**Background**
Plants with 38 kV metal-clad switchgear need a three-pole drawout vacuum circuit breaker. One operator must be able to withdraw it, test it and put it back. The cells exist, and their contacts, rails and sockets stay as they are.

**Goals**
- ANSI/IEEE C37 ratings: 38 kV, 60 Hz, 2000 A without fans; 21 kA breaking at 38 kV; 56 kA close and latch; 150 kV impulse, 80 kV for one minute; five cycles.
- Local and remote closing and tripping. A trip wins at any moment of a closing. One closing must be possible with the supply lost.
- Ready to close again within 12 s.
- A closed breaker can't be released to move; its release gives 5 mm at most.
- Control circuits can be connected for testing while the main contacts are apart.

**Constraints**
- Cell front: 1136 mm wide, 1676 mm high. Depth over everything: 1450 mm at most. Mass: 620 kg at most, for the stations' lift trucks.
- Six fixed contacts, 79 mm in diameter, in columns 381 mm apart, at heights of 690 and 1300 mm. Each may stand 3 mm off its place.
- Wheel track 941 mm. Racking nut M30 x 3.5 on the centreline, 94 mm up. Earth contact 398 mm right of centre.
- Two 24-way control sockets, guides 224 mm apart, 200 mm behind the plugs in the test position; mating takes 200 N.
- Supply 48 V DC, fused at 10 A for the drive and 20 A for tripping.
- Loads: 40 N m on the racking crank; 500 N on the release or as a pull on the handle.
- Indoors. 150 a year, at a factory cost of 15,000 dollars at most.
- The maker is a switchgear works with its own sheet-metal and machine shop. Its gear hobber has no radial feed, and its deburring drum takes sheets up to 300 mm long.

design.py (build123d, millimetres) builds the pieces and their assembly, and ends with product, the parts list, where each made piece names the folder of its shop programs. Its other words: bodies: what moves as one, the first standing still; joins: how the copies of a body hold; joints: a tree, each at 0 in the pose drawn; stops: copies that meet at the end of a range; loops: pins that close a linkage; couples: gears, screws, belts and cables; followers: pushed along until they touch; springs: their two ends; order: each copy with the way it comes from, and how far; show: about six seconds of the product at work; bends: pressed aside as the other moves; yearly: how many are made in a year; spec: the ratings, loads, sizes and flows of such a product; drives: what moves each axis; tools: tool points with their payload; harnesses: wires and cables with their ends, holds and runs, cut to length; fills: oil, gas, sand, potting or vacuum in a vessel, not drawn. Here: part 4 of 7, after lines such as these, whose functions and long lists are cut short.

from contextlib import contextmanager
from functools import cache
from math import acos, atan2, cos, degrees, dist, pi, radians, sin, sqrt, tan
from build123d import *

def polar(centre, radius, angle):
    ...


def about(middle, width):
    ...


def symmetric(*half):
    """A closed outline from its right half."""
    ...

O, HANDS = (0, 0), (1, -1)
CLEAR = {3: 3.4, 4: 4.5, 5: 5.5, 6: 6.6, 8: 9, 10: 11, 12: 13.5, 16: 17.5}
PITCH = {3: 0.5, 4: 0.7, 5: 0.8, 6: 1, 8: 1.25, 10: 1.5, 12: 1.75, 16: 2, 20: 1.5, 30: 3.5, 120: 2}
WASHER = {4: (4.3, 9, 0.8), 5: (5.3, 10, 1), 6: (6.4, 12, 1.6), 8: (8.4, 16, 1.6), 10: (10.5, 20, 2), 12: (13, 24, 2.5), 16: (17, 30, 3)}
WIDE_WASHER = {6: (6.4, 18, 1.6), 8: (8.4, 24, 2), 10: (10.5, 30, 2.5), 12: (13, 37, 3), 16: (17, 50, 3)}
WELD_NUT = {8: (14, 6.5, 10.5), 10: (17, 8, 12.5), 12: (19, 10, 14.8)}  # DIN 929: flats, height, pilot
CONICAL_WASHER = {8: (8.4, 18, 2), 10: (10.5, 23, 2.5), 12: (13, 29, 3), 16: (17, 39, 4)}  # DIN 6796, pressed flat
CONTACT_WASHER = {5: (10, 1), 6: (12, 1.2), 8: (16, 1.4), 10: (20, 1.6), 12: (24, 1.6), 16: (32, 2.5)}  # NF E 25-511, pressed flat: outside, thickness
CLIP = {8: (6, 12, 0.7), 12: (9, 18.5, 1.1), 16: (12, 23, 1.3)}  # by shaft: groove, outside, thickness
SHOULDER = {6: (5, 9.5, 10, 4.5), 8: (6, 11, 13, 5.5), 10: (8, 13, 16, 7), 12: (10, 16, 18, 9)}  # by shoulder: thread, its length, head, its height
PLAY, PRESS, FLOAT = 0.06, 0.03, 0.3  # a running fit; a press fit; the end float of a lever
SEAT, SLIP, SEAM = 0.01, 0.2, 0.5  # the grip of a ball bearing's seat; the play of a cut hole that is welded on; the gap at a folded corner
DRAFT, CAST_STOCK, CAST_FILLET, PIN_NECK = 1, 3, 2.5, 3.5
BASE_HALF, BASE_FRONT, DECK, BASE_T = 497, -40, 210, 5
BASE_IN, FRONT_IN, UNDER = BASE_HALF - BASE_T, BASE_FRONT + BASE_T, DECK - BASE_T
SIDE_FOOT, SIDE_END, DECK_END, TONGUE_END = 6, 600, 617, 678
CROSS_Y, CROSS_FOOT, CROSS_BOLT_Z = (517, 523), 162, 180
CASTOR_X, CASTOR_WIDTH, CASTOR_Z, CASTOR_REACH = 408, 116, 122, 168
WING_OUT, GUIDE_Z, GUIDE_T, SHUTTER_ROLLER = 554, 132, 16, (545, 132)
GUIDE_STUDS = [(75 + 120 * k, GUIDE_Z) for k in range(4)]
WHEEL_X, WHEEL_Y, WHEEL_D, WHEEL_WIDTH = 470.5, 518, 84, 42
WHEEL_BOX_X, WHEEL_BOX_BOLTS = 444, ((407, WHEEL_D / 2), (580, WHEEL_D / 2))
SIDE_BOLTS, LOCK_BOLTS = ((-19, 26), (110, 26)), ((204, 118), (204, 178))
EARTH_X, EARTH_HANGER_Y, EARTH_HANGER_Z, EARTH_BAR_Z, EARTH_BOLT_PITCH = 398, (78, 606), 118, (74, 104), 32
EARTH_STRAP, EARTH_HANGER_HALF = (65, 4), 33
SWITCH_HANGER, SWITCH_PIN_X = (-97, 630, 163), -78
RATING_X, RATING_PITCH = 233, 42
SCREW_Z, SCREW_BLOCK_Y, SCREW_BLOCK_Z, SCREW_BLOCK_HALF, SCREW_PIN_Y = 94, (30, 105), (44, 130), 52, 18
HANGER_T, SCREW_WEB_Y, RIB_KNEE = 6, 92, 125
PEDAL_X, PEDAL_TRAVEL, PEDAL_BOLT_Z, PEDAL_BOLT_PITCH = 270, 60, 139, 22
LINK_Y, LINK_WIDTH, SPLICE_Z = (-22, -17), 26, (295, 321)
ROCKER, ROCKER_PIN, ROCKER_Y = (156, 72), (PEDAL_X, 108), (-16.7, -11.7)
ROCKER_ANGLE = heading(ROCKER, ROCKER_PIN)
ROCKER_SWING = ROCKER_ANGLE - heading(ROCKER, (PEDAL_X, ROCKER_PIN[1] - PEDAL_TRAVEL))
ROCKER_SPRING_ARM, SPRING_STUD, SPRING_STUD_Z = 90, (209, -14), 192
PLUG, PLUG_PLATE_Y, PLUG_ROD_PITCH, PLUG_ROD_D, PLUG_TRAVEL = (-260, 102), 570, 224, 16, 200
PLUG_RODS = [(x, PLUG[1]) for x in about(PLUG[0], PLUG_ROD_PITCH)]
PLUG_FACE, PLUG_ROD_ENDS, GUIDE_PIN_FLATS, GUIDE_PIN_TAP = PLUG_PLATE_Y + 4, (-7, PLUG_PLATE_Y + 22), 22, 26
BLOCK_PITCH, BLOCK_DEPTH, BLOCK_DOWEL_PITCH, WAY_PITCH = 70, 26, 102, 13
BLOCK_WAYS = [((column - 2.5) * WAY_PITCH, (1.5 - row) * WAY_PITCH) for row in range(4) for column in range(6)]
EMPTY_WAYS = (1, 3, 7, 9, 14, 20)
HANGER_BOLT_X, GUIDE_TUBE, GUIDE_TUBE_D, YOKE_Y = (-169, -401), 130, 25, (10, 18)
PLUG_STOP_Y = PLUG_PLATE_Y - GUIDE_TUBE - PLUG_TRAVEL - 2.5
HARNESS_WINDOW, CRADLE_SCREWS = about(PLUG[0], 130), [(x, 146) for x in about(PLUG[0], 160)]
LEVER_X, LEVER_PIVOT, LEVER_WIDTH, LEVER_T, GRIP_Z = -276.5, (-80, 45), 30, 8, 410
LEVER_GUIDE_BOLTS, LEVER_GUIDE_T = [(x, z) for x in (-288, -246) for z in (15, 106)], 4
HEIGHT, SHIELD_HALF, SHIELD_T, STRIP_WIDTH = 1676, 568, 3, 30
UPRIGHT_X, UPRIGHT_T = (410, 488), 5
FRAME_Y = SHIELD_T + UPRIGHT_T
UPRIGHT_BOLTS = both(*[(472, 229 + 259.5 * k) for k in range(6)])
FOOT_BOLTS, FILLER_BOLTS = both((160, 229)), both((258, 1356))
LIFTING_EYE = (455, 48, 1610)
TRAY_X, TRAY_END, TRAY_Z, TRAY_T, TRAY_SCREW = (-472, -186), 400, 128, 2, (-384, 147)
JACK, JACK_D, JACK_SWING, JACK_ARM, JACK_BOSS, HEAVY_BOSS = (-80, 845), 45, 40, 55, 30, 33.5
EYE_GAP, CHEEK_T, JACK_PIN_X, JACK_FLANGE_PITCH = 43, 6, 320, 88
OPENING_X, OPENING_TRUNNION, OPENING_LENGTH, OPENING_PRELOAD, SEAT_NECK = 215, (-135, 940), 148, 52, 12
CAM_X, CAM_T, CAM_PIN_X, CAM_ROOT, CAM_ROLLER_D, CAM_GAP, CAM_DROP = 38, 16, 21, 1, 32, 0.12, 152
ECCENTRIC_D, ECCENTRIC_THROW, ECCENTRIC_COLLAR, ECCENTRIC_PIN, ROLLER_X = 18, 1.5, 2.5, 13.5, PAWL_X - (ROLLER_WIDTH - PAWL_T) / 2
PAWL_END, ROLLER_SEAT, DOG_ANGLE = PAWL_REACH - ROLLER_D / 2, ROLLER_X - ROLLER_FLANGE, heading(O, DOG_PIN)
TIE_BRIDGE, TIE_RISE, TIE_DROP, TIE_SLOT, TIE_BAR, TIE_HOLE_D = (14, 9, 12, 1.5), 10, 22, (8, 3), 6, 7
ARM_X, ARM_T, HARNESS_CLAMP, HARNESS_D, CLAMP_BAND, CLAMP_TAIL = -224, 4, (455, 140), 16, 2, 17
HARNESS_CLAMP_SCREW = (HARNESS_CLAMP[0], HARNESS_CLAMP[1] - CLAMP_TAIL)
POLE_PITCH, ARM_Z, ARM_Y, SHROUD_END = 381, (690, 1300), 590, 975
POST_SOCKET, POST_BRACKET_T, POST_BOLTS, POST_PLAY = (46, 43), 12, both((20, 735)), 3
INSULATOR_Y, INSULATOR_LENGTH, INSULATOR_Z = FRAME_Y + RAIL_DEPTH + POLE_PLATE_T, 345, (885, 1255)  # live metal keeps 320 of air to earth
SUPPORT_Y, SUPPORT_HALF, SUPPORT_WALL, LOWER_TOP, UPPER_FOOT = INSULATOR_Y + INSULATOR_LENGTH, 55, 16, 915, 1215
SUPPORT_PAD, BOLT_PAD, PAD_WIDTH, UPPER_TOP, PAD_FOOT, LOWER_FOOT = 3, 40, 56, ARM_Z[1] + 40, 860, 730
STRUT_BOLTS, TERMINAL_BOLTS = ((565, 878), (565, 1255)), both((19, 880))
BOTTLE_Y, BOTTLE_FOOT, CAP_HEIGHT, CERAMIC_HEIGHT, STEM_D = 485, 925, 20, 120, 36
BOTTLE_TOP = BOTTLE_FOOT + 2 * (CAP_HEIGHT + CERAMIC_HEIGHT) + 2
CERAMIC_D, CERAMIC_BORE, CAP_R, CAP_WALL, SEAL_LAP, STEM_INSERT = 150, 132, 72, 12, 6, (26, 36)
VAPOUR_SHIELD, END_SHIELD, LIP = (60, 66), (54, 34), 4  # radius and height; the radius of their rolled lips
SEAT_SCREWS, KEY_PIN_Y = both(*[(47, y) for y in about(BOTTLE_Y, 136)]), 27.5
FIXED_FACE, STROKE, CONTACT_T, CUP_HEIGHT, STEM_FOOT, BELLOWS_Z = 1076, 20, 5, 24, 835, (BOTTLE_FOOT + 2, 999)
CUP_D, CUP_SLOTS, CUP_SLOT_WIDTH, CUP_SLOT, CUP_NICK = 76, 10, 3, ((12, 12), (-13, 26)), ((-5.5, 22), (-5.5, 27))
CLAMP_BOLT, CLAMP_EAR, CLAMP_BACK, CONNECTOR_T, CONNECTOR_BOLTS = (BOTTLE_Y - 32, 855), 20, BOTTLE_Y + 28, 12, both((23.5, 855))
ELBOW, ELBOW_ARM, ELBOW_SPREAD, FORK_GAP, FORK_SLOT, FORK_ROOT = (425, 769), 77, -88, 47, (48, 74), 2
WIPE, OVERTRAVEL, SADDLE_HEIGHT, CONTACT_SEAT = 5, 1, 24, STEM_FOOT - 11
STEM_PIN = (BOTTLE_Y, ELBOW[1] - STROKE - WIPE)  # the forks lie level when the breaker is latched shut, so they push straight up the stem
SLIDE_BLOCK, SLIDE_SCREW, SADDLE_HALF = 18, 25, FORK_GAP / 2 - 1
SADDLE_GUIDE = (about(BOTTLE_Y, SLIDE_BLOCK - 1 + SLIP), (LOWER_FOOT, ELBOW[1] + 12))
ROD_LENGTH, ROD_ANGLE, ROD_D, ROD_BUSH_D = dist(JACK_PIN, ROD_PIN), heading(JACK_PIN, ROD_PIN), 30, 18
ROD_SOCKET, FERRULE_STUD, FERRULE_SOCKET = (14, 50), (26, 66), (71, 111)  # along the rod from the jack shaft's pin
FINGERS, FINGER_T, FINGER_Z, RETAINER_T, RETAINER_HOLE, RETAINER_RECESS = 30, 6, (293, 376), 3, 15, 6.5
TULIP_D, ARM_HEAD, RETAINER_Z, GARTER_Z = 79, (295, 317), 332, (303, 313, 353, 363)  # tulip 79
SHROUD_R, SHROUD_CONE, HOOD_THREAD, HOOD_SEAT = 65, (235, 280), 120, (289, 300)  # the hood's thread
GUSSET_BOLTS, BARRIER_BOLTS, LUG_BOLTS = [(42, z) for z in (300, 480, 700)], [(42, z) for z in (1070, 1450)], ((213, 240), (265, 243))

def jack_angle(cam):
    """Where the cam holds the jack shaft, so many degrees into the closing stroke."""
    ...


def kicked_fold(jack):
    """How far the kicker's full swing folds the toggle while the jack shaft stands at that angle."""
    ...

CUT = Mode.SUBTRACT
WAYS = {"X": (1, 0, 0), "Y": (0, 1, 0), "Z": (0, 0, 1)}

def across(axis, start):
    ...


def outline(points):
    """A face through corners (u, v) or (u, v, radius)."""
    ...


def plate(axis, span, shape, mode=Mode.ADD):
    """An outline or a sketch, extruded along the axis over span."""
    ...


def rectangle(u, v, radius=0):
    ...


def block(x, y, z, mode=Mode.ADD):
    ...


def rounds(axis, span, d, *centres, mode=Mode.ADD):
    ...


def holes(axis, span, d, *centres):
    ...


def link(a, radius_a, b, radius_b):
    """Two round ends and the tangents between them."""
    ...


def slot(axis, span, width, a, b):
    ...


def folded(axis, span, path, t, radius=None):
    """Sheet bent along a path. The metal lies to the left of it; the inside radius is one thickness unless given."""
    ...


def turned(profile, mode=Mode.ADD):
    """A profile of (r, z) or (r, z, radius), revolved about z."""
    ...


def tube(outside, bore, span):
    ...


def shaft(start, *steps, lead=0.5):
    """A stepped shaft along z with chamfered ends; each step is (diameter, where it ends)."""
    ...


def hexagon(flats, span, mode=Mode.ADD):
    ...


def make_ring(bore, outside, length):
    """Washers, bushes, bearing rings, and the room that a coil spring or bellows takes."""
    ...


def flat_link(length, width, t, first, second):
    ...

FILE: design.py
def make_insulator_insert():
    with BuildPart() as piece:
        turned([(8, 0), (15, 0), (15, 14), (12, 16), (12, 24), (15, 26), (15, 40), (0, 40), (0, 34), (8, 34)])
    return piece.part


def drafted(profile, half, start=0, draft=DRAFT):
    """A side view (y, z), drawn out to both sides of a casting's parting at x = 0, from start to half."""
    face = outline(profile)
    for hand in HANDS:
        extrude(across("X", hand * start) * face, half - start, dir=(hand, 0, 0), taper=draft)


def support_casting(profile, fin_z, fin_y):
    """The outside as cast, with stock on the faces that are milled."""
    with BuildPart() as piece:
        drafted(profile, SUPPORT_HALF)
        for y in fin_y:
            drafted(rectangle(about(y, 9), fin_z, 4), SUPPORT_HALF + 18, SUPPORT_HALF, 4)
        flanks = [face for face in piece.faces().filter_by(Plane.YZ) if abs(abs(face.center().X) - SUPPORT_HALF) < 0.01]
        fillet([edge for face in flanks for wire in face.inner_wires() for edge in wire.edges()], 2)
    return piece.part


def round_pads(core):
    """Rounds the rim of each recess in a core, so that its pad grows out of the casting's wall with a fillet."""
    fillet([edge for face in core.faces() for wire in face.inner_wires() for edge in wire.edges()], CAST_FILLET)


def upper_casting():
    front, rear, foot = SUPPORT_Y - CAST_STOCK, ARM_Y + CAST_STOCK, UPPER_FOOT - CAST_STOCK
    profile = [(front, foot, 2), (rear, foot, 2), (rear, UPPER_TOP, 6), (BOTTLE_Y + 40, UPPER_TOP, 30), (front, INSULATOR_Z[1] + 44, 6)]
    return support_casting(profile, (UPPER_FOOT + 3, INSULATOR_Z[1] + 46), [SUPPORT_Y + 24 * k for k in range(1, 6)])


def upper_core(stock=0):
    """The pocket and its print, less the pads under the bolts' heads."""
    inside, (front, rear), floor = SUPPORT_HALF - SUPPORT_WALL, (SUPPORT_Y + SUPPORT_WALL, ARM_Y - SUPPORT_WALL), UPPER_FOOT + 18
    with BuildPart() as piece:
        plate("Z", (floor - SUPPORT_PAD, UPPER_TOP + 40), rectangle((-inside, inside), (front - SUPPORT_PAD, rear + SUPPORT_PAD), 8))
        fillet(piece.edges().group_by(Axis.Z)[0], 3)
        plate("Y", (SUPPORT_Y, front + stock), rectangle(about(0, BOLT_PAD), (INSULATOR_Z[1] - 17, INSULATOR_Z[1] + BOLT_PAD / 2), 8), CUT)
        plate("Y", (rear - stock, ARM_Y), rectangle(about(0, BOLT_PAD), about(ARM_Z[1], BOLT_PAD), 8), CUT)
        holes("Z", (UPPER_FOOT, floor + stock), BOLT_PAD, (0, BOTTLE_Y))
        round_pads(piece)
    return piece.part


def lower_casting():
    front, rear, top, (y, z) = SUPPORT_Y - CAST_STOCK, ARM_Y + SUPPORT_WALL + CAST_STOCK, LOWER_TOP + CAST_STOCK, ELBOW
    profile = [(front, top, 2), (front, 838, 2), (SUPPORT_Y + 5, 830, 6), (y - 20, z - 16, 14), (BOTTLE_Y - 30, LOWER_FOOT, 14), (BOTTLE_Y + 24, LOWER_FOOT, 8), (BOTTLE_Y + 36, 800, 12),
               (rear, 800, 10), (rear, top, 2)]
    return support_casting(profile, (822, LOWER_TOP - 3), [SUPPORT_Y + s for s in (20, 42, 94, 118)])


def lower_core(stock=0):
    """The passage and its prints, less the pads for the insulator's bolt, the terminal bar and the angle lever."""
    inside, front, foot = SUPPORT_HALF - SUPPORT_WALL, SUPPORT_Y + SUPPORT_WALL, LOWER_FOOT - 24
    with BuildPart() as piece:
        plate("Z", (foot, LOWER_TOP + 30), rectangle((-inside, inside), (front - SUPPORT_PAD, ARM_Y + SUPPORT_PAD), 5))
        block((-inside, inside), (SUPPORT_Y - 20, BOTTLE_Y), (foot, INSULATOR_Z[0] - 42))
        plate("Y", (SUPPORT_Y, front + stock), rectangle(about(0, BOLT_PAD), about(INSULATOR_Z[0], BOLT_PAD), 8), CUT)
        plate("Y", (ARM_Y - stock, ARM_Y + SUPPORT_WALL), rectangle(about(0, PAD_WIDTH), (PAD_FOOT, LOWER_TOP + 15), 5), CUT)
        for hand in HANDS:
            holes("X", (hand * (inside - SUPPORT_PAD - stock), hand * SUPPORT_HALF), 26, ELBOW)
        round_pads(piece)
    return piece.part


def make_upper_support():
    half, wall, casting, core = SUPPORT_HALF, SUPPORT_WALL, upper_casting(), upper_core()
    with BuildPart() as piece:
        add(casting)
        add(core, mode=CUT)
        block(about(0, 4 * half), (SUPPORT_Y, ARM_Y), (UPPER_FOOT, UPPER_TOP + 1), Mode.INTERSECT)
        holes("Y", (SUPPORT_Y, SUPPORT_Y + wall), CLEAR[16], (0, INSULATOR_Z[1]))
        holes("Y", (ARM_Y - wall, ARM_Y), CLEAR[16], (0, ARM_Z[1]))
        holes("Z", (UPPER_FOOT, UPPER_TOP), CLEAR[16], (0, BOTTLE_Y))
        holes("X", (-half, half), 12, STRUT_BOLTS[1])
    return piece.part


def make_lower_support():
    half, wall, rear, casting, core = SUPPORT_HALF, SUPPORT_WALL, ARM_Y + SUPPORT_WALL, lower_casting(), lower_core()
    with BuildPart() as piece:
        add(casting)
        add(core, mode=CUT)
        block(about(0, 4 * half), (SUPPORT_Y, rear), (0, LOWER_TOP), Mode.INTERSECT)
        holes("Y", (SUPPORT_Y, SUPPORT_Y + wall), CLEAR[16], (0, INSULATOR_Z[0]))
        holes("Y", (ARM_Y, rear), CLEAR[12], *TERMINAL_BOLTS)
        holes("X", (-half, half), 12, STRUT_BOLTS[0], ELBOW)
        holes("X", (-half, half), 25, CLAMP_BOLT)
        block((-half, half), *SADDLE_GUIDE, CUT)
        holes("Z", (LOWER_TOP - 20, LOWER_TOP), 8, *SEAT_SCREWS)
    return piece.part


def make_centring_plate():
    span = (LOWER_TOP, BOTTLE_FOOT)
    with BuildPart() as piece:
        plate("Z", span, rectangle(about(0, 2 * SUPPORT_HALF), about(BOTTLE_Y, 160), 8))
        holes("Z", span, 48, (0, BOTTLE_Y))
        holes("Z", (BOTTLE_FOOT - 6, BOTTLE_FOOT), 60, (0, BOTTLE_Y))
        holes("Z", span, CLEAR[8], *SEAT_SCREWS)
        holes("Z", span, 3, (0, BOTTLE_Y + KEY_PIN_Y))
    return piece.part


def make_pole_strut():
    return flat_link(dist(*STRUT_BOLTS), 40, 10, CLEAR[12], CLEAR[12])


# Vacuum interrupter

def make_ceramic():
    with BuildPart() as piece:
        tube(CERAMIC_D, CERAMIC_BORE, (0, CERAMIC_HEIGHT))
        chamfer(piece.edges().filter_by(GeomType.CIRCLE), 1)
    return piece.part


def make_end_cap():
    with BuildPart() as piece:
        turned([(21, 0), (CAP_R, 0, 5), (CAP_R, CAP_WALL), (CAP_R - 2, CAP_WALL), (CAP_R - 2, 2, 3), (21, 2)])
    return piece.part


def make_seal_ring():
    """Its flange shrinks with the ceramic after the braze; its thin wall follows the steel cap."""
    inner, height = CERAMIC_BORE / 2 + 1, CAP_HEIGHT - CAP_WALL + SEAL_LAP
    with BuildPart() as piece:
        turned([(inner, 0), (CAP_R + 1, 0, 2), (CAP_R + 1, height), (CAP_R, height), (CAP_R, 1, 1), (inner, 1)])
    return piece.part


def rolled_lip(r, top):
    """A half round of sheet about that radius."""
    with BuildSketch(mode=Mode.PRIVATE) as lip:
        with Locations((r, top - LIP)):
            Circle(LIP)
            Circle(LIP - 1, mode=CUT)
            Rectangle(2 * LIP, LIP, align=(Align.CENTER, Align.MIN), mode=Mode.INTERSECT)
    revolve(Plane.XZ * lip.sketch, Axis.Z)


def make_end_shield():
    r, top = END_SHIELD
    with BuildPart() as piece:
        turned([(40, 0), (r, 0, 3), (r, top - LIP), (r - 1, top - LIP), (r - 1, 1, 2), (40, 1)])
        rolled_lip(r - 1 + LIP, top)
    return piece.part


def make_vapour_shield():
    """Two of these stand flange to flange between the ceramics; the soft copper gives as the braze cools."""
    (r, top), rim = VAPOUR_SHIELD, CERAMIC_D / 2 - 1
    with BuildPart() as piece:
        turned([(rim, 0), (rim, 1), (r, 1, 2), (r, top - LIP), (r - 1, top - LIP), (r - 1, 0, 3)])
        rolled_lip(r - LIP, top)
        turned(rectangle((r - 2 * LIP, r - 2 * LIP + 1), (top - LIP - 1.5, top - LIP)))
    return piece.part


def make_bellows_shield():
    with BuildPart() as piece:
        turned([(STEM_D / 2, 0), (33, 0, 2), (33, -26), (34, -26), (34, 1, 3), (STEM_D / 2, 1)])
    return piece.part


def make_fixed_stem():
    cup, (d, length) = FIXED_FACE + CONTACT_T + CUP_HEIGHT, STEM_INSERT
    with BuildPart() as piece:
        shaft(cup - 5, (20, cup), (42, BOTTLE_TOP), (60, UPPER_FOOT))
        holes("Z", (UPPER_FOOT - length - 1, UPPER_FOOT), d)
    return piece.part


def make_stem_insert():
    """Brazed into the fixed stem, it gives the terminal's bolt a thread of steel in the annealed copper."""
    return make_ring(16, *STEM_INSERT)


def make_moving_stem():
    cup = FIXED_FACE - STROKE - CONTACT_T - CUP_HEIGHT
    with BuildPart() as piece:
        shaft(STEM_FOOT, (STEM_D, BELLOWS_Z[1] + 1), (44, BELLOWS_Z[1] + 6), (STEM_D, cup), (20, cup + 5))
        holes("Z", (STEM_FOOT, STEM_FOOT + 38), 16)
        slot("X", (STEM_D / 2 - 2.5, STEM_D), 6, (0, STEM_FOOT - 3), (0, BOTTLE_FOOT + 10))  # for the guide's key, which keeps the bellows from twisting
    return piece.part


@cache
def make_contact_cup():
    """Slanted slots bend the current, whose field drives the arc round the contact. An upright nick at each mouth leaves the finger a blunt tip."""
    with BuildPart() as piece:
        turned([(10, 0), (CUP_D / 2, 0, 4), (CUP_D / 2, CUP_HEIGHT), (27, CUP_HEIGHT), (27, 10, 2), (0, 10), (0, 5), (10, 5)])
        for root, mouth in (CUP_SLOT, CUP_NICK):
            cut = extrude(across("X", 23) * link(root, CUP_SLOT_WIDTH / 2, mouth, CUP_SLOT_WIDTH / 2), CUP_D / 2, dir=WAYS["X"], mode=Mode.PRIVATE)
            for k in range(CUP_SLOTS):
                add(Rot(0, 0, 360 * k / CUP_SLOTS) * cut, mode=CUT)
    return piece.part


def make_fixed_contact_cup():
    """Slotted the other way: the currents circle against each other in the two cups, and their radial fields add in the gap."""
    with BuildPart() as piece:
        mirror(make_contact_cup(), Plane.XZ)
    return piece.part


def make_contact():
    with BuildPart() as piece:
        turned([(20, 0), (CUP_D / 2, 0), (CUP_D / 2, CONTACT_T, 3), (20, CONTACT_T, 1)])
    return piece.part


def make_stem_guide():
    with BuildPart() as piece:
        turned([(STEM_D / 2 + 0.1, -6), (29.9, -6), (29.9, 0), (20.7, 0), (20.7, 35), (STEM_D / 2 + 0.1, 35)])
        block((STEM_D / 2 - 2.3, STEM_D / 2 + 1), about(0, 5.8), (-6, 0))
        for hand in HANDS:
            slot("Z", (-6, 1), 3, (STEM_D / 2 - 2, hand * 4.4), (STEM_D / 2, hand * 4.4))
        slot("Z", (-6, 0), 3.2, (0, KEY_PIN_Y), (0, KEY_PIN_Y + 6))
    return piece.part


# From the stem to the jack shaft and the arms

def make_terminal_clamp():
    span, y, ear = (STEM_FOOT, STEM_FOOT + 40), CLAMP_BOLT[0], CLAMP_EAR
    with BuildPart() as piece:
        plate("Z", span, symmetric((ear, y - 14, 3), (ear, y + 17, 8), (35, y + 26, 4), (35, CLAMP_BACK)))
        holes("Z", span, STEM_D, (0, BOTTLE_Y))
        block(about(0, 2), (y - 14, BOTTLE_Y), span, CUT)
        holes("X", (-ear, ear), CLEAR[10], CLAMP_BOLT)
        holes("Y", (CLAMP_BACK - 22, CLAMP_BACK), 10, *CONNECTOR_BOLTS)
    return piece.part


def make_flexible_connector():
    """Copper foils, welded solid at both ends; the loop between them rolls as the stem moves."""
    bar, t = ARM_Y - 16, CONNECTOR_T
    with BuildPart() as piece:
        folded("X", about(0, 70), [(CLAMP_BACK, STEM_FOOT + 40), (CLAMP_BACK, 760), (bar, 760), (bar, 900)], t, 18)
        holes("Y", (bar - t, bar), CLEAR[12], *TERMINAL_BOLTS)
        holes("Y", (CLAMP_BACK, CLAMP_BACK + t), CLEAR[10], *CONNECTOR_BOLTS)
    return piece.part


def make_pressure_plate():
    span = (ARM_Y - 40, ARM_Y - 28)
    with BuildPart() as piece:
        plate("Y", span, rectangle(about(0, 70), about(TERMINAL_BOLTS[0][1], 36), 5))
        holes("Y", span, 12, *TERMINAL_BOLTS)
    return piece.part


def make_terminal_bar():
    span = (ARM_Y - 16, ARM_Y)
    with BuildPart() as piece:
        plate("Y", span, rectangle(about(0, 70), (ARM_Z[0] - 30, 900), 10))
        holes("Y", span, CLEAR[12], *TERMINAL_BOLTS)
        holes("Y", span, CLEAR[16], (0, ARM_Z[0]))
        holes("Y", span, 10, *POST_BOLTS)
    return piece.part


def make_drive_stud():
    """The saddle pulls on its head to open, and lifts off it once the contacts touch."""
    head = STEM_PIN[1] - SADDLE_HEIGHT / 2
    with BuildPart() as piece:
        shaft(head - 1, (16, STEM_FOOT + 30), lead=1)
        hexagon(24, (head - 10, head))
    return piece.part


def make_angle_lever():
    rod, span, (floor, tip) = polar(O, ELBOW_ARM, ELBOW_SPREAD), (0, CHEEK_T), FORK_SLOT
    with BuildPart() as piece:
        plate("Z", span, link(O, 20, rod, 14))
        plate("Z", span, [(0, -20), (tip, -20, 8), (tip, 20, 8), (0, 20)])
        plate("Z", span, rectangle((floor, tip + 10), about(0, SLIDE_BLOCK), FORK_ROOT), CUT)
        holes("Z", span, 24 + SLIP)
        holes("Z", span, 12, rod)
    return piece.part


def make_slide_block():
    """Its flats bear in the angle lever's fork; its round end runs in the support's guide, which keeps side thrust off the stem."""
    length = SLIDE_SCREW - SLIP
    with BuildPart() as piece:
        plate("Z", (SLIP, 9), rectangle(about(0, SLIDE_BLOCK), about(0, SLIDE_BLOCK - PLAY), 1))
        rounds("Z", (9, length), SLIDE_BLOCK - 1)
        holes("Z", (0, length), 10)
    return piece.part


def make_lever_hub():
    with BuildPart() as piece:
        tube(24, 12, about(0, 2 * (SUPPORT_HALF - SUPPORT_WALL - SUPPORT_PAD - FLOAT)))
    return piece.part


def make_spring_saddle():
    half, span = SADDLE_HALF, about(0, SADDLE_HEIGHT)
    with BuildPart() as piece:
        plate("Z", span, rectangle((-half, half), (-half, half), 10))
        rounds("Z", (0, span[1] + 5), 27)  # centres the spring
        holes("Z", (span[0], span[1] + 5), 16.2)
        holes("X", (-half, half), 8)
    return piece.part


def make_push_rod():
    """Insulates right up to the angle lever's pin."""
    with BuildPart() as piece:
        rounds("Z", (FERRULE_SOCKET[0], ROD_LENGTH + 25), ROD_D)
        holes("X", about(0, ROD_D), ROD_BUSH_D, (0, ROD_LENGTH))
    return piece.part


def make_rod_bush():
    with BuildPart() as piece:
        tube(ROD_BUSH_D - 0.1, 12, about(0, FORK_GAP - 2 * FLOAT))
    return piece.part


def make_rod_ferrule():
    """Screws into the rod eye: half a turn sets the pole's wipe by 0.8, and a thin nut locks it."""
    (tip, shoulder), (_, mouth) = FERRULE_STUD, FERRULE_SOCKET
    with BuildPart() as piece:
        shaft(tip, (16, shoulder - 3.5), (13, shoulder), (ROD_D + 6, mouth), lead=1)
        holes("Z", FERRULE_SOCKET, ROD_D + 0.1)
    return piece.part


def rod_eye_casting():
    with BuildPart() as piece:
        rounds("X", about(0, EYE_GAP - 2 * FLOAT), 34)
        shaft(0, (28, ROD_SOCKET[1]), lead=2)
        fillet(piece.edges().filter_by(GeomType.BSPLINE), CAST_FILLET)
    return piece.part


def make_rod_eye():
    casting = rod_eye_casting()
    with BuildPart() as piece:
        add(casting)
        holes("Z", ROD_SOCKET, 16)
        holes("X", about(0, EYE_GAP), 12)
    return piece.part


def make_primary_arm():
    (neck, head), r = ARM_HEAD, TULIP_D / 2
    with BuildPart() as piece:
        turned([(0, 0), (26.5, 0), (27.5, 1), (27.5, neck, 3), (r, neck, 2), (r, head, 3), (15, head), (15, RETAINER_Z), (0, RETAINER_Z)])
        holes("Z", (0, 44), 16)
        holes("Z", (RETAINER_Z - 28, RETAINER_Z), 10)
        holes("Z", (RETAINER_Z - RETAINER_RECESS, RETAINER_Z), 12)
    return piece.part


def make_arm_shroud():
    start, (neck, mouth), (seat, end), spigot = POST_BRACKET_T + 5, SHROUD_CONE, HOOD_SEAT, HOOD_THREAD / 2
    with BuildPart() as piece:
        turned([(27.6, start), (33, start, 2), (33, neck, 20), (SHROUD_R, mouth, 25), (SHROUD_R, seat), (spigot - 1.4, seat), (spigot - 1.4, seat + 3), (spigot, seat + 3), (spigot, end),
                (spigot - 4, end), (spigot - 4, mouth - 5, 20), (27.6, neck)])
    return piece.part


def make_tulip_hood():
    """Screws off the shroud, so that fingers and springs can be renewed in place."""
    (seat, threaded), end, bore = HOOD_SEAT, SHROUD_END - ARM_Y, SHROUD_R - 4
    with BuildPart() as piece:
        turned([(HOOD_THREAD / 2, seat), (SHROUD_R, seat), (SHROUD_R, end, 1.9), (bore, end, 1.9), (bore, threaded + 1), (HOOD_THREAD / 2, threaded)])
    return piece.part


def make_finger_retainer():
    """Floats on its shoulder screw, so the cluster centres itself on a fixed contact that stands up to 3 off the arm's axis."""
    with BuildPart() as piece:
        tube(104, RETAINER_HOLE, (0, RETAINER_T))
        with BuildSketch():
            with PolarLocations(51, FINGERS):
                Rectangle(10, FINGER_T + SLIP)
        extrude(amount=RETAINER_T, mode=CUT)
    return piece.part


def make_contact_finger():
    """One foot rocks on the arm's head; the other closes 1 inside the fixed contact of 79 (tulip 79), behind a lead-in."""
    r, back, inside, span, (heel, tip) = TULIP_D / 2, 54, 43, about(0, FINGER_T), FINGER_Z
    crown, slope = 15, 20
    foot = (r + crown - crown / cos(radians(slope)), sum(ARM_HEAD) / 2)
    flanks = [(inside, foot[1] + (inside - foot[0]) / tan(radians(slope))), (*foot, crown), (foot[0] + (foot[1] - heel) * tan(radians(slope)), heel, 3)]
    with BuildPart() as piece:
        plate("Y", span, [(back, heel, 3), (back, tip, 3), (45, tip, 3), (r - 1, tip - 11, 4), (r - 1, tip - 19, 4), (inside, tip - 27), *flanks])
        block((r, inside + 3), span, about(RETAINER_Z + RETAINER_T / 2, RETAINER_T + 1), CUT)
        holes("Y", span, 4, *[(back + 1, z) for z in GARTER_Z])
    return piece.part


def make_garter_spring():
    """The room of the coil; the hooks that join its ends are not drawn."""
    with BuildPart() as piece:
        Torus(55, 2, major_angle=357, align=None)
    return piece.part


# Coil springs: wire, outside diameter, active coils, and what the free length has over the fitted one

COILS = {"Closing spring": (10, 64, 14, 29), "Opening spring": (7, 58, 11, OPENING_PRELOAD), "Contact spring": (8, 44, 4.5, 12), "Pedal spring": (1.4, 12, 34, -16),
         "Link spring": (2.5, 21, 40, -40), "Latch spring": (0.8, 7, 30, -10), "Driver spring": (0.8, 6, 24, -6), "Button spring": (0.8, 11, 8, 8),
         "Toggle spring": (1.2, 10, 56, -22), "Trip spring": (1.25, 9, 24, -6), "Lock spring": (0.8, 6, 28, -10)}
FITTED = {}


def coil(name):
    wire, outside, _, _ = COILS[name]
    return make_ring(outside - 2 * wire, outside, FITTED[name])


def make_closing_spring():
    return coil("Closing spring")


def make_opening_spring():
    return coil("Opening spring")


def make_contact_spring():
    return coil("Contact spring")


def make_pedal_spring():
    return coil("Pedal spring")


def make_link_spring():
    return coil("Link spring")


def make_latch_spring():
    return coil("Latch spring")


def make_trip_spring():
    return coil("Trip spring")


def make_lock_spring():
    return coil("Lock spring")


def make_driver_spring():
    return coil("Driver spring")


def make_toggle_spring():
    return coil("Toggle spring")


def make_button_spring():
    return coil("Button spring")


def make_bellows():
    return make_ring(44, 62, BELLOWS_Z[1] - BELLOWS_Z[0])


# Assembly. Each put() is a step of the order; it notes the copies' places, their body and their joins.
# Steel threads that have no spring washer, lock nut or jam nut are set with thread locker.

PLACES, BODIES, JOINS, ORDER, SPRINGS, STANDARD = {}, {"frame": []}, [], [[]], [], {}
BRIDGES, WIRED_AFTER = {}, {}
JOINTS, STOPS, LOOPS, FOLLOWERS = [], [], [], []
RIGHT, LEFT, REAR, FRONT, UP, DOWN = (1, 0, 0), (-1, 0, 0), (0, 1, 0), (0, -1, 0), (0, 0, 1), (0, 0, -1)
HERE = Location()
GREY, YELLOW, ZINC, BLACKENED, RED = "#a3abb4 paint", "#b9a55c zinc steel", "zinc steel", "blackened steel", "#7c2524 plastic"
RESET, KICKED = ({"jack shaft": 0, "toggle": fold} for fold in (0, kicked_fold(0)))
CAM_LIFT = [*[(cam, jack_angle(cam)) for cam in (4, 9, 14, 20, 37, 41, 45, 49, 53, 68, 83, 98, 113, 128, 143, CAM_DROP)], (180, JACK_SWING)]


def at(point, way=UP, x=None):
    return Location(Plane(point, x_dir=x, z_dir=way))


def side(x, pivot, angle=0, sense=1):
    """Stands a lever or a round piece on an axis along x."""
    return at((x, *pivot), (sense, 0, 0), (0, *polar(O, 1, angle)))


def shifted(point, way, by):
    return tuple(p + w * by for p, w in zip(point, way))


def against(way):
    return tuple(-w for w in way)


def on_x(x, points):
    return [(x, y, z) for y, z in points]


def on_y(y, points):
    return [(x, y, z) for x, z in points]


def on_z(z, points):
    return [(x, y, z) for x, y in points]


def way_in(way, travel):
    """A direction, a list of moves from the place outward, or a step's own words."""
    return way if isinstance(way, dict) else {"path": way} if isinstance(way, list) else {"from": way, "travel": travel}


def put(piece, places, way, body=None, travel=40, **joins):
    """Without a way, the copies go in with those of the step before."""
    several, known = isinstance(places, list), PLACES.setdefault(piece, [])
    names = [f"{piece}-{len(known) + k + 1}" for k in range(len(places) if several else 1)]
    known += places if several else [places]
    if body:
        BODIES.setdefault(body, []).extend(names)
    for how, others in joins.items():
        JOINS.extend([name, other, how] for name in names for other in ([others] if isinstance(others, str) else others))
    if way:
        ORDER[-1].append({"put": list(names), **way_in(way, travel)})
    else:
        ORDER[-1][-1]["put"] += names
    return names if several else names[0]


@contextmanager
def group(name, way, travel=150):
    ORDER.append([])
    yield
    steps = ORDER.pop()
    ORDER[-1] += [{"group": name, "steps": steps}, {"put": ["@" + name], **way_in(way, travel)}]


def standard(piece, name, **words):
    STANDARD[piece] = {"bought": name, "finish": "zinc steel", **words}
    return piece


def drawn(way, length, then):
    """Out along its axis, then by further moves."""
    return [shifted((0, 0, 0), way, length), *then] if then else way


def washers(d, spots, way, body=None, wide=False, then=()):
    piece = standard(f"Wide washer M{d}", f"ISO 7093 washer {d}") if wide else standard(f"Washer M{d}", f"ISO7089 M{d}")
    put(piece, [at(p, way) for p in spots], drawn(way, 2 * d, then), body, 2 * d)
    return [shifted(p, way, (WIDE_WASHER if wide else WASHER)[d][2]) for p in spots]


def conical_washers(d, spots, way, body=None, then=()):
    """They keep a joint that carries current tight as it warms and cools."""
    piece = standard(f"Conical washer M{d}", f"DIN 6796 conical spring washer {d}", material="spring steel")
    put(piece, [at(p, way) for p in spots], drawn(way, 2 * d, then), body, 2 * d)
    return [shifted(p, way, CONICAL_WASHER[d][2]) for p in spots]


def contact_bolts(d, length, spots, way, body=None, then=()):
    return bolts(d, length, conical_washers(d, spots, way, body, then), way, body, washer=False, then=then)


def nuts(d, spots, way, body=None, washer=True, wide=False, then=(), lock=False):
    spots = washers(d, spots, way, body, wide, then) if washer else spots
    piece = standard(f"Lock nut M{d}", f"ISO7040 M{d}") if lock else standard(f"Nut M{d}", f"ISO4032 M{d}")
    return put(piece, [at(p, way) for p in spots], drawn(way, 2 * d, then), body, 2 * d)

def bolts(d, length, spots, way, body=None, washer=True, wide=False, kind="Bolt", then=()):
    """With a captive contact washer, on a wide plain one, or bare."""
    norm = {"Bolt": "4017", "Cap screw": "4762", "Pan screw": "7045", "Nylon screw": "7045", "Slotted screw": "1580"}[kind]
    if washer and not wide:
        t = CONTACT_WASHER[d][1]
        piece = standard(f"Sems {kind.lower()} M{d}x{length}", f"sems {kind.lower()} M{d} x {length}, 8.8, to ISO {norm}, with captive toothed contact washer", material="bolt steel 23MnB4",
                         threads=[thread(d, (0, 0, -t), (0, 0, -length))])
        spots = [shifted(p, way, t) for p in spots]
    else:
        piece = standard(f"{kind} M{d}x{length}", f"ISO{norm} M{d}x{length}")
        spots = washers(d, spots, way, body, wide, then) if washer else spots
    return put(piece, [at(p, way) for p in spots], drawn(way, length + 2, then), body, length + 2)


def screws(d, length, spots, way, body=None, kind="Pan screw", then=()):
    return bolts(d, length, spots, way, body, washer=False, kind=kind, then=then)


def studs(d, length, tips, way, **joins):
    piece = standard(f"Stud M{d}x{length}", f"ISO 13918 weld stud M{d} x {length}", material="mild steel S235", threads=[thread(d, (0, 0, 0), (0, 0, 3 - length))])
    return put(piece, [at(p, way) for p in tips], way, travel=length, **joins)


def weld_nuts(d, spots, way, sheet):
    height = WELD_NUT[d][1]
    piece = standard(f"Weld nut M{d}", f"DIN 929 weld nut M{d}", finish=GREY, material="mild steel S235", threads=[thread(d, (0, 0, 0), (0, 0, height), False)])
    return put(piece, [at(p, way, UP) for p in spots], way, travel=12, weld=sheet)


def clinch_nuts(d, spots, way, sheet, then=()):
    """Pressed home, the knurl drives the sheet into an undercut in the shank; neither is drawn"""
    return put(standard(f"Clinch nut M{d}", f"CLINCH M{d}"), [at(p, way) for p in spots], drawn(way, 5, then), travel=8, press=sheet)


def weld_bridges(piece, sheet, way, seats):
    """Each seat is a point on the sheet and the way in which the bundle runs there."""
    names = put(piece, [at(point, way, along) for point, along in seats.values()], way, weld=sheet)
    BRIDGES.update({seat: (name, shifted(point, way, TIE_DROP if piece == "Tie hanger" else TIE_RISE), way, along) for name, (seat, (point, along)) in zip(names, seats.items())})


def thread(d, start, end, male=True):
    return {"male": male, "d": d, "pitch": PITCH[d], "from": start, "to": end}


def grooved_pin(d, length, start, way, body=None, **joins):
    """Its grooves' burrs hold it in a drilled hole."""
    piece = standard(f"Grooved pin {d}x{length}", f"ISO 8745 half-length grooved pin {d} x {length}, hardened and tempered", material="alloy steel 42CrMo4")
    return put(piece, at(start, way), way, body, length + 2, **joins)


def spring_pin(d, length, start, way, body=None, **joins):
    piece = standard(f"Spring pin {d}x{length}", f"ISO 8750 coiled spring pin {d} x {length}", material="spring steel", finish="blackened steel")
    return put(piece, at(start, way), way, body, length + 2, **joins)


def cross_pin(d, length, middle, way, body, *through):
    return spring_pin(d, length, shifted(middle, way, -length / 2), way, body, press=through)


def clip(d, spot, way, body=None, entry=FRONT):
    return put(standard(f"Clip for {d}", f"DIN6799 {CLIP[d][0]}"), at(spot, way, against(entry)), entry, body, CLIP[d][1])


def clevis_pin(d, grip, head, way, body=None, entry=FRONT, then=()):
    pin = put(standard(f"Clevis pin {d}x{grip}", f"grooved clevis pin {d} x {grip}, hardened and tempered", material="steel C45"), at(head, way), drawn(way, grip + 6, then), body, grip + 6)
    clip(d, shifted(head, way, -grip), against(way), body, entry)
    return pin


def shoulder_screw(d, length, seat, way, body=None):
    piece = standard(f"Shoulder screw {d}x{length}", f"ISO 7379 shoulder screw {d} x {length}", threads=[thread(SHOULDER[d][0], (0, 0, 0), (0, 0, -SHOULDER[d][1]))])
    return put(piece, at(seat, way), way, body, length + SHOULDER[d][1] + 2)


def bearing(number, place, way, body, seat=(), journal=()):
    outer, inner = (f"Bearing {number} {ring} ring" for ring in ("outer", "inner"))
    for ring in (outer, inner):
        standard(ring, "angular contact ball bearing 7201 B, sealed, 12 x 32 x 10" if number == 7201 else f"BEARING {number}")
    put(outer, place, way, press=seat)
    put(inner, place, None, body, press=journal)


def latch_roller(name, centre, body, grip):
    """A needle roller on its stud, nutted to a lever."""
    put("Latch roller stud", side(ROLLER_X, centre), RIGHT, body)
    put("Latch roller", side(ROLLER_X, centre), None, name)
    face, = washers(12, [(ROLLER_SEAT - grip, *centre)], LEFT, body)
    put(standard("Thin nut M12", "ISO4035 M12x1.5"), at(face, LEFT), LEFT, body, 14)
    joint(name, "hinge", (ROLLER_X, *centre), RIGHT, on=body)


def anchor_pin(d, length, neck, way, seat):
    piece = standard(f"Anchor pin {d}x{length}", f"DIN 1469 grooved pin with neck {d} x {length}, hardened and tempered", material="alloy steel 42CrMo4")
    return put(piece, at(shifted(neck, way, PIN_NECK - length), way), way, travel=length + 2, press=seat)


def spring(piece, first, second, way, pins=(0, 0)):
    """Between two (body, point); a spring that pulls hangs on pins of these diameters."""
    along = tuple((b - a) / dist(first[1], second[1]) for a, b in zip(first[1], second[1]))
    near, far = (d and d / 2 + COILS[piece][0] / 2 for d in pins)
    start, end = shifted(first[1], along, near), shifted(second[1], along, -far)
    FITTED[piece] = dist(start, end)
    name = put(piece, at(start, along), way, first[0])
    SPRINGS.append({"copy": name, "from": [first[0], start], "to": [second[0], end]})
    return name


def joint(name, kind, point, axis, span=None, on="frame", moves=None, stops=(), **words):
    JOINTS.append({"name": name, "type": kind, "on": on, "moves": moves or name, "at": point, "axis": axis, **({"range": span} if span else {}), **words})
    STOPS.extend({"joint": name, "at": end, "between": pair} for end, pair in zip(span or (), stops) if pair)


def loop(first, second, point, axis=RIGHT, along=None):
    LOOPS.append({"between": [first, second], "at": point, "axis": axis, **({"type": "slot", "along": along} if along else {})})


def follower(name, toward, *between):
    FOLLOWERS.append({"joint": name, "between": between, "toward": toward})


def copies(name, piece):
    return [place * piece for place in PLACES[name]]


def weld_base():
    pan = put("Base pan", HERE, UP)
    weld_nuts(8, on_y(FRONT_IN, [*LOCK_BOLTS, *LEVER_GUIDE_BOLTS]), REAR, pan)
    member = put("Cross member", HERE, DOWN, weld=pan)
    put("Deck strip", HERE, UP, weld=pan)
    weld_nuts(8, on_y(SHIELD_T + 4, FOOT_BOLTS), REAR, put("Shield angle", HERE, UP, weld=pan))
    put("Toe plate", HERE, FRONT, weld=pan)
    put("Switch hanger", Pos(*SWITCH_HANGER), DOWN, weld=pan)
    put("Earth hanger", [Pos(EARTH_X, y, EARTH_HANGER_Z) for y in EARTH_HANGER_Y], DOWN, weld=pan)
    hangers = put("Screw hanger", [Pos(hand * (SCREW_BLOCK_HALF - HANGER_T / 2)) for hand in HANDS], DOWN, weld=(pan, member))
    put("Screw web", Pos(0, SCREW_WEB_Y), DOWN, travel=80, weld=hangers)
    put("Screw block", HERE, DOWN, weld=hangers)
    for hand, upright in zip(HANDS, ("Right upright", "Left upright")):
        out = (hand, 0, 0)
        put("Ball corner", at((hand * (BASE_IN - BASE_T), FRONT_IN + BASE_T, UNDER - BASE_T), UP, FRONT if hand > 0 else LEFT), UP, weld=pan)
        put("Roller boss", at((hand * BASE_IN, *SHUTTER_ROLLER), against(out)), DOWN, weld=pan)
        put("Rear gusset", at((hand * BASE_IN, SIDE_END - BASE_T / 2, 0), UP, out), REAR, weld=pan)
        put("Castor bracket", Pos(hand * CASTOR_X, BASE_FRONT, CASTOR_Z), FRONT, weld=pan)
        put("Shield wing", Pos(hand * (BASE_HALF + WING_OUT) / 2), out, weld=pan)
        put("Deck lug", Pos(hand * (UPRIGHT_X[1] - 4)), UP, weld=pan)
        with group(upright.lower(), UP):
            post = put(upright, HERE, UP, weld=pan)
            weld_nuts(8, [(x, FRAME_Y, z) for x, z in UPRIGHT_BOLTS if hand * x > 0], REAR, post)
            weld_nuts(8, on_x(hand * (UPRIGHT_X[1] - UPRIGHT_T), BARRIER_BOLTS), against(out), post)
            put("Lifting lug", Pos(hand * LIFTING_EYE[0]), REAR, weld=post)


def fit_running_gear():
    for hand, name in zip(HANDS, ("right", "left")):
        out, wheel, roller, hub = (hand, 0, 0), f"{name} wheel", f"{name} shutter roller", (WHEEL_Y, WHEEL_D / 2)
        put("Wheel box", at((0, 0, WHEEL_D / 2), (0, 0, hand), out), DOWN)
        bolts(10, 25, on_x(hand * BASE_HALF, WHEEL_BOX_BOLTS), out)
        nuts(10, on_x(hand * (BASE_IN - BASE_T), WHEEL_BOX_BOLTS), against(out), washer=False, then=[(0, 0, -60)])
        put("Wheel", side(hand * WHEEL_X, hub), DOWN, wheel)
        axle = put("Axle", side(hand * WHEEL_X, hub, 90), out)
        for x, way in ((BASE_HALF, out), (WHEEL_BOX_X, against(out))):
            face, = washers(16, [(hand * x, *hub)], way, wide=True)
            cross_pin(4, 28, shifted(face, way, 2), DOWN, None, axle)
        joint(wheel, "hinge", (hand * WHEEL_X, *hub), RIGHT)
        put("Roller stud", at((hand * BASE_HALF, *SHUTTER_ROLLER), out), out)
        put("Shutter roller", at((hand * (BASE_HALF + 10.2), *SHUTTER_ROLLER), out), out, roller)
        clip(16, (hand * (BASE_HALF + 30.4), *SHUTTER_ROLLER), out, entry=UP)
        joint(roller, "hinge", (hand * WING_OUT, *SHUTTER_ROLLER), RIGHT)
        bolts(10, 20, on_x(hand * BASE_HALF, SIDE_BOLTS), out)
        with group(f"{name} guide bar", out):
            bar = put("Guide bar", side(hand * BASE_HALF, (0, GUIDE_Z), 0, hand), out)
            studs(10, 20, on_x(hand * (BASE_HALF - 20), GUIDE_STUDS), against(out), weld=bar)
        nuts(10, on_x(hand * BASE_IN, [*SIDE_BOLTS, *GUIDE_STUDS]), against(out), washer=False)
    spots = [(EARTH_X, y) for middle in EARTH_HANGER_Y for y in about(middle, EARTH_BOLT_PITCH)]
    put("Earth spacer", [Pos(*p) for p in on_z(EARTH_BAR_Z[1], spots)], DOWN)
    put("Earth bar", Pos(EARTH_X), DOWN)
    contact_bolts(8, 35, on_z(EARTH_HANGER_Z + EARTH_STRAP[1], spots), UP, then=[(0, 80, 0), (-50, 0, 0)])
    put("Switch pin", Pos(SWITCH_PIN_X, *SWITCH_HANGER[1:]), DOWN)
    nuts(10, [(SWITCH_PIN_X, SWITCH_HANGER[1], SWITCH_HANGER[2] + BASE_T)], UP, lock=True)
    put("Rating key", Pos(RATING_X, CROSS_Y[0]), DOWN)
    spots = [(x, CROSS_BOLT_Z) for x in about(RATING_X, RATING_PITCH)]
    bolts(10, 30, on_y(CROSS_Y[0] - BASE_T, spots), FRONT, washer=False)
    nuts(10, on_y(CROSS_Y[1], spots), REAR, wide=True)


def fit_racking_screw():
    for y, way in zip(SCREW_BLOCK_Y, (FRONT, REAR)):
        put("Screw bush", at((0, y, SCREW_Z), way), way, press="Screw block-1")
    collar = put("Screw collar", at((0, SCREW_PIN_Y, SCREW_Z), REAR, UP), DOWN, "racking screw", 130)
    screw = put("Racking screw", at((0, 0, SCREW_Z), REAR, UP), REAR, "racking screw", 130)
    cross_pin(6, 40, (0, SCREW_PIN_Y, SCREW_Z), DOWN, "racking screw", screw, collar)
    joint("racking screw", "hinge", (0, SCREW_BLOCK_Y[0], SCREW_Z), REAR, after={**KICKED, "pedal": PEDAL_TRAVEL})


def fit_pedal():
    along = (cos(radians(ROCKER_ANGLE)), 0, sin(radians(ROCKER_ANGLE)))
    pivot = lambda y: (ROCKER[0], y, ROCKER[1])
    put("Rocker stud", at(pivot(FRONT_IN), REAR), REAR)
    nuts(8, [pivot(BASE_FRONT)], FRONT, wide=True)
    stud = put("Spring stud", Pos(*SPRING_STUD), DOWN)
    nuts(8, [(*SPRING_STUD, DECK)], UP, wide=True)
    spring_pin(5, 28, (SPRING_STUD[0], SPRING_STUD[1] - 7, SPRING_STUD_Z), REAR, press=stud)
    with group("pedal link", [(0, 10, 0), (0, 0, -20), (0, 5, 0), (0, 0, -400)]):
        lower = put("Lower link", Pos(PEDAL_X), UP, "pedal")
        put("Pedal spacer", Pos(PEDAL_X), FRONT, "pedal", weld=lower)
    hook = polar(ROCKER, ROCKER_SPRING_ARM, ROCKER_ANGLE)
    with group("rocker", [(0, 25, 0), (0, 0, -300)]):
        rocker = put("Rocker", at(pivot(ROCKER_Y[1]), FRONT, along), UP, "rocker")
        put("Screw shutter", at(pivot(ROCKER_Y[0]), FRONT, along), FRONT, "rocker", weld=rocker)
        put("Position stop", at(pivot(ROCKER_Y[1] + 40), FRONT, along), REAR, "rocker", weld=rocker)
        spring_pin(5, 24, (hook[0], ROCKER_Y[0], hook[1]), REAR, "rocker", press=rocker)
    nuts(8, [pivot(ROCKER_Y[1] + 0.2)], REAR, wide=True, lock=True)
    shoulder_screw(10, 6, (PEDAL_X, LINK_Y[1], ROCKER_PIN[1]), REAR, "pedal")
    nuts(8, [(PEDAL_X, LINK_Y[0], ROCKER_PIN[1])], FRONT, "pedal", washer=False)
    put("Pedal", Pos(PEDAL_X), FRONT, "pedal")
    bolts(6, 20, [(x, BASE_FRONT - 1 - BASE_T, PEDAL_BOLT_Z) for x in about(PEDAL_X, PEDAL_BOLT_PITCH)], FRONT, "pedal", wide=True)
    spring("Pedal spring", ("frame", (SPRING_STUD[0], 0, SPRING_STUD_Z)), ("rocker", (hook[0], 0, hook[1])), REAR, (5, 5))
    joint("rocker", "hinge", pivot(ROCKER_Y[0]), REAR, (0, ROCKER_SWING))
    loop("rocker", "pedal", (PEDAL_X, sum(ROCKER_Y) / 2, ROCKER_PIN[1]), REAR, along)


def fit_control_plugs():
    carriage, lever = "plug carriage", "plug lever"
    with group("plug hanger", DOWN):
        hanger = put("Plug hanger", HERE, UP)
        clinch_nuts(6, on_y(CROSS_Y[0] - BASE_T, CRADLE_SCREWS), FRONT, hanger)
        tubes = put("Guide tube", [at(p, FRONT) for p in on_y(PLUG_PLATE_Y, PLUG_RODS)], REAR, weld=hanger)
    spots = [(x, CROSS_BOLT_Z) for x in HANGER_BOLT_X]
    bolts(10, 25, on_y(CROSS_Y[0] - BASE_T, spots), FRONT, washer=False, then=[(0, -60, 0), (-24, 0, 0), (0, 0, -200)])
    nuts(10, on_y(CROSS_Y[1], spots), REAR, wide=True, then=[(0, 0, -30), (-18, 0, 0)])
    bolts(6, 16, on_y(CROSS_Y[0], [TRAY_SCREW]), REAR)
    put("Harness cradle", Pos(PLUG[0], CROSS_Y[0]), REAR)
    bolts(6, 16, on_y(CROSS_Y[0] + 4, CRADLE_SCREWS), REAR)
    put("Lever guide", HERE, FRONT)
    bolts(8, 20, on_y(BASE_FRONT - LEVER_GUIDE_T, LEVER_GUIDE_BOLTS), FRONT)
    tongue_x = LEVER_X - 0.5 - LEVER_T
    with group("plug yoke", [(0, 80, 0), (0, 0, -150)]):
        yoke = put("Plug yoke", Pos(PLUG[0]), UP, carriage)
        tongue = put("Yoke tongue", Pos(tongue_x), FRONT, carriage, weld=yoke)
        stop = put("Lever stop", side(tongue_x + LEVER_T, LEVER_PIVOT), RIGHT, carriage, weld=tongue)
    with group("control plugs", REAR, 580):
        carrier = put("Plug plate", at((PLUG[0], PLUG_PLATE_Y, PLUG[1]), REAR, LEFT), UP, carriage)
        rods = put("Plug rod", [at(p, REAR, UP) for p in on_y(0, PLUG_RODS)], FRONT, carriage)
        put("Guide pin", [at(p, REAR, UP) for p in on_y(PLUG_FACE, PLUG_RODS)], REAR, carriage)
        for z, empty in zip(about(PLUG[1], BLOCK_PITCH), (EMPTY_WAYS, ())):
            seat = at((PLUG[0], PLUG_FACE, z), REAR, LEFT)
            plug = put("Plug block", seat, REAR, carriage)
            put("Plug pin", [seat * Pos(*way, BLOCK_DEPTH) for k, way in enumerate(BLOCK_WAYS) if k not in empty], REAR, carriage, press=plug)  # they latch behind clips in the block
            put("Plug dowel", [seat * Pos(u, 0, BLOCK_DEPTH + 2) for u in about(0, BLOCK_DOWEL_PITCH)], REAR, carriage)
        put("Harness arm", HERE, FRONT, carriage)
        seats = zip(about(PLUG[0], BLOCK_DOWEL_PITCH), (PLUG_PLATE_Y, PLUG_PLATE_Y - ARM_T))
        screws(6, 45, [(x, y, z) for x, y in seats for z in about(PLUG[1], BLOCK_PITCH)], FRONT, carriage, "Cap screw")
    pins = [cross_pin(5, 24, p, DOWN, carriage, rod) for p, rod in zip(on_y(PLUG_STOP_Y, PLUG_RODS), rods)]
    nuts(12, on_y(YOKE_Y[0], PLUG_RODS), FRONT, carriage, then=[(0, 0, -130)])
    put(standard("Wave washer M10", "DIN137 M10"), side(LEVER_X - 0.5, LEVER_PIVOT), RIGHT, carriage)
    with group("plug lever", FRONT):
        bar = put("Plug lever", side(LEVER_X, LEVER_PIVOT, 90), UP, lever)
        put("Lever grip", side(LEVER_X, (LEVER_PIVOT[0], GRIP_Z)), RIGHT, lever, weld=bar)
        grooved_pin(8, 50, (LEVER_X + LEVER_T, LEVER_PIVOT[0], GRIP_Z - 27), LEFT, lever, press=bar)
    screws(10, 30, washers(10, [(LEVER_X + LEVER_T, *LEVER_PIVOT)], RIGHT, carriage), RIGHT, carriage, "Bolt")
    WIRED_AFTER["carriage"], = nuts(10, [(tongue_x, *LEVER_PIVOT)], LEFT, carriage, washer=False)
    put("Harness clamp", at((ARM_X, *HARNESS_CLAMP), LEFT, REAR), LEFT, carriage)
    bolts(5, 12, on_x(ARM_X - CLAMP_BAND, [HARNESS_CLAMP_SCREW]), LEFT, carriage)
    joint(carriage, "slide", (PLUG_RODS[0][0], PLUG_PLATE_Y, PLUG[1]), REAR, (0, PLUG_TRAVEL), stops=((carrier, tubes[0]), (pins[0], tubes[0])), after={lever: 90})
    joint(lever, "hinge", (LEVER_X, *LEVER_PIVOT), RIGHT, (0, 90), carriage, stops=((bar, stop), (bar, stop)), holds_by=["Lever clip-1", "Lever grip-1"])


def build_interrupter(x, name):
    """Stacked and brazed shut in a vacuum furnace; then the stems' ends are silvered, and it is given its guide."""
    contact, face = f"contact {name}", FIXED_FACE - STROKE
    up, down = (lambda z, way=way: at((x, BOTTLE_Y, z), way, RIGHT) for way in (UP, DOWN))
    waist = (BOTTLE_FOOT + BOTTLE_TOP) / 2
    cap = put("End cap", up(BOTTLE_FOOT), UP)
    seal = put("Seal ring", down(BOTTLE_FOOT + CAP_HEIGHT), UP, braze=cap)
    put("End shield", up(BELLOWS_Z[0]), UP, braze=cap)
    bellows = put("Bellows", up(BELLOWS_Z[0]), UP, braze=cap)
    SPRINGS.append({"copy": bellows, "from": ["frame", (x, BOTTLE_Y, BELLOWS_Z[0])], "to": [contact, (x, BOTTLE_Y, BELLOWS_Z[1])]})  # its moving end is brazed to the stem's shield too
    hood = put("Bellows shield", up(BELLOWS_Z[1]), UP, contact)
    stem = put("Moving stem", up(0), UP, contact, braze=hood)
    cup = put("Contact cup", up(face - CONTACT_T - CUP_HEIGHT), UP, contact, braze=stem)
    moving = put("Contact", up(face - CONTACT_T), UP, contact, braze=cup)
    lower = put("Ceramic", up(BOTTLE_FOOT + CAP_HEIGHT), UP, braze=seal)
    half = put("Vapour shield", down(waist), UP, braze=lower)
    half = put("Vapour shield", up(waist), UP, braze=half)
    upper = put("Ceramic", up(waist + 1), UP, braze=half)
    seal = put("Seal ring", up(BOTTLE_TOP - CAP_HEIGHT), UP, braze=upper)
    with group(f"fixed end {name}", UP):
        cap = put("End cap", down(BOTTLE_TOP), UP, braze=seal)
        put("End shield", down(BOTTLE_TOP - 2), DOWN, braze=cap)
        getter = standard("Getter", "zirconium alloy getter ring on a nickel carrier, 66 x 52 x 0.8", material="nickel alloy 200", finish="nickel", grams=7)
        put(getter, down(BOTTLE_TOP - 2), DOWN, braze=cap)
        stem = put("Fixed stem", up(0), UP, braze=cap)
        put("Stem insert", down(UPPER_FOOT - 1), UP, braze=stem)
        cup = put("Fixed contact cup", down(FIXED_FACE + CONTACT_T + CUP_HEIGHT), DOWN, braze=stem)
        fixed = put("Contact", down(FIXED_FACE + CONTACT_T), DOWN, braze=cup)
    put("Stem guide", up(BOTTLE_FOOT), DOWN, travel=140)
    joint(contact, "slide", (x, BOTTLE_Y, BOTTLE_FOOT), UP, (0, STROKE), stops=(None, (moving, fixed)))
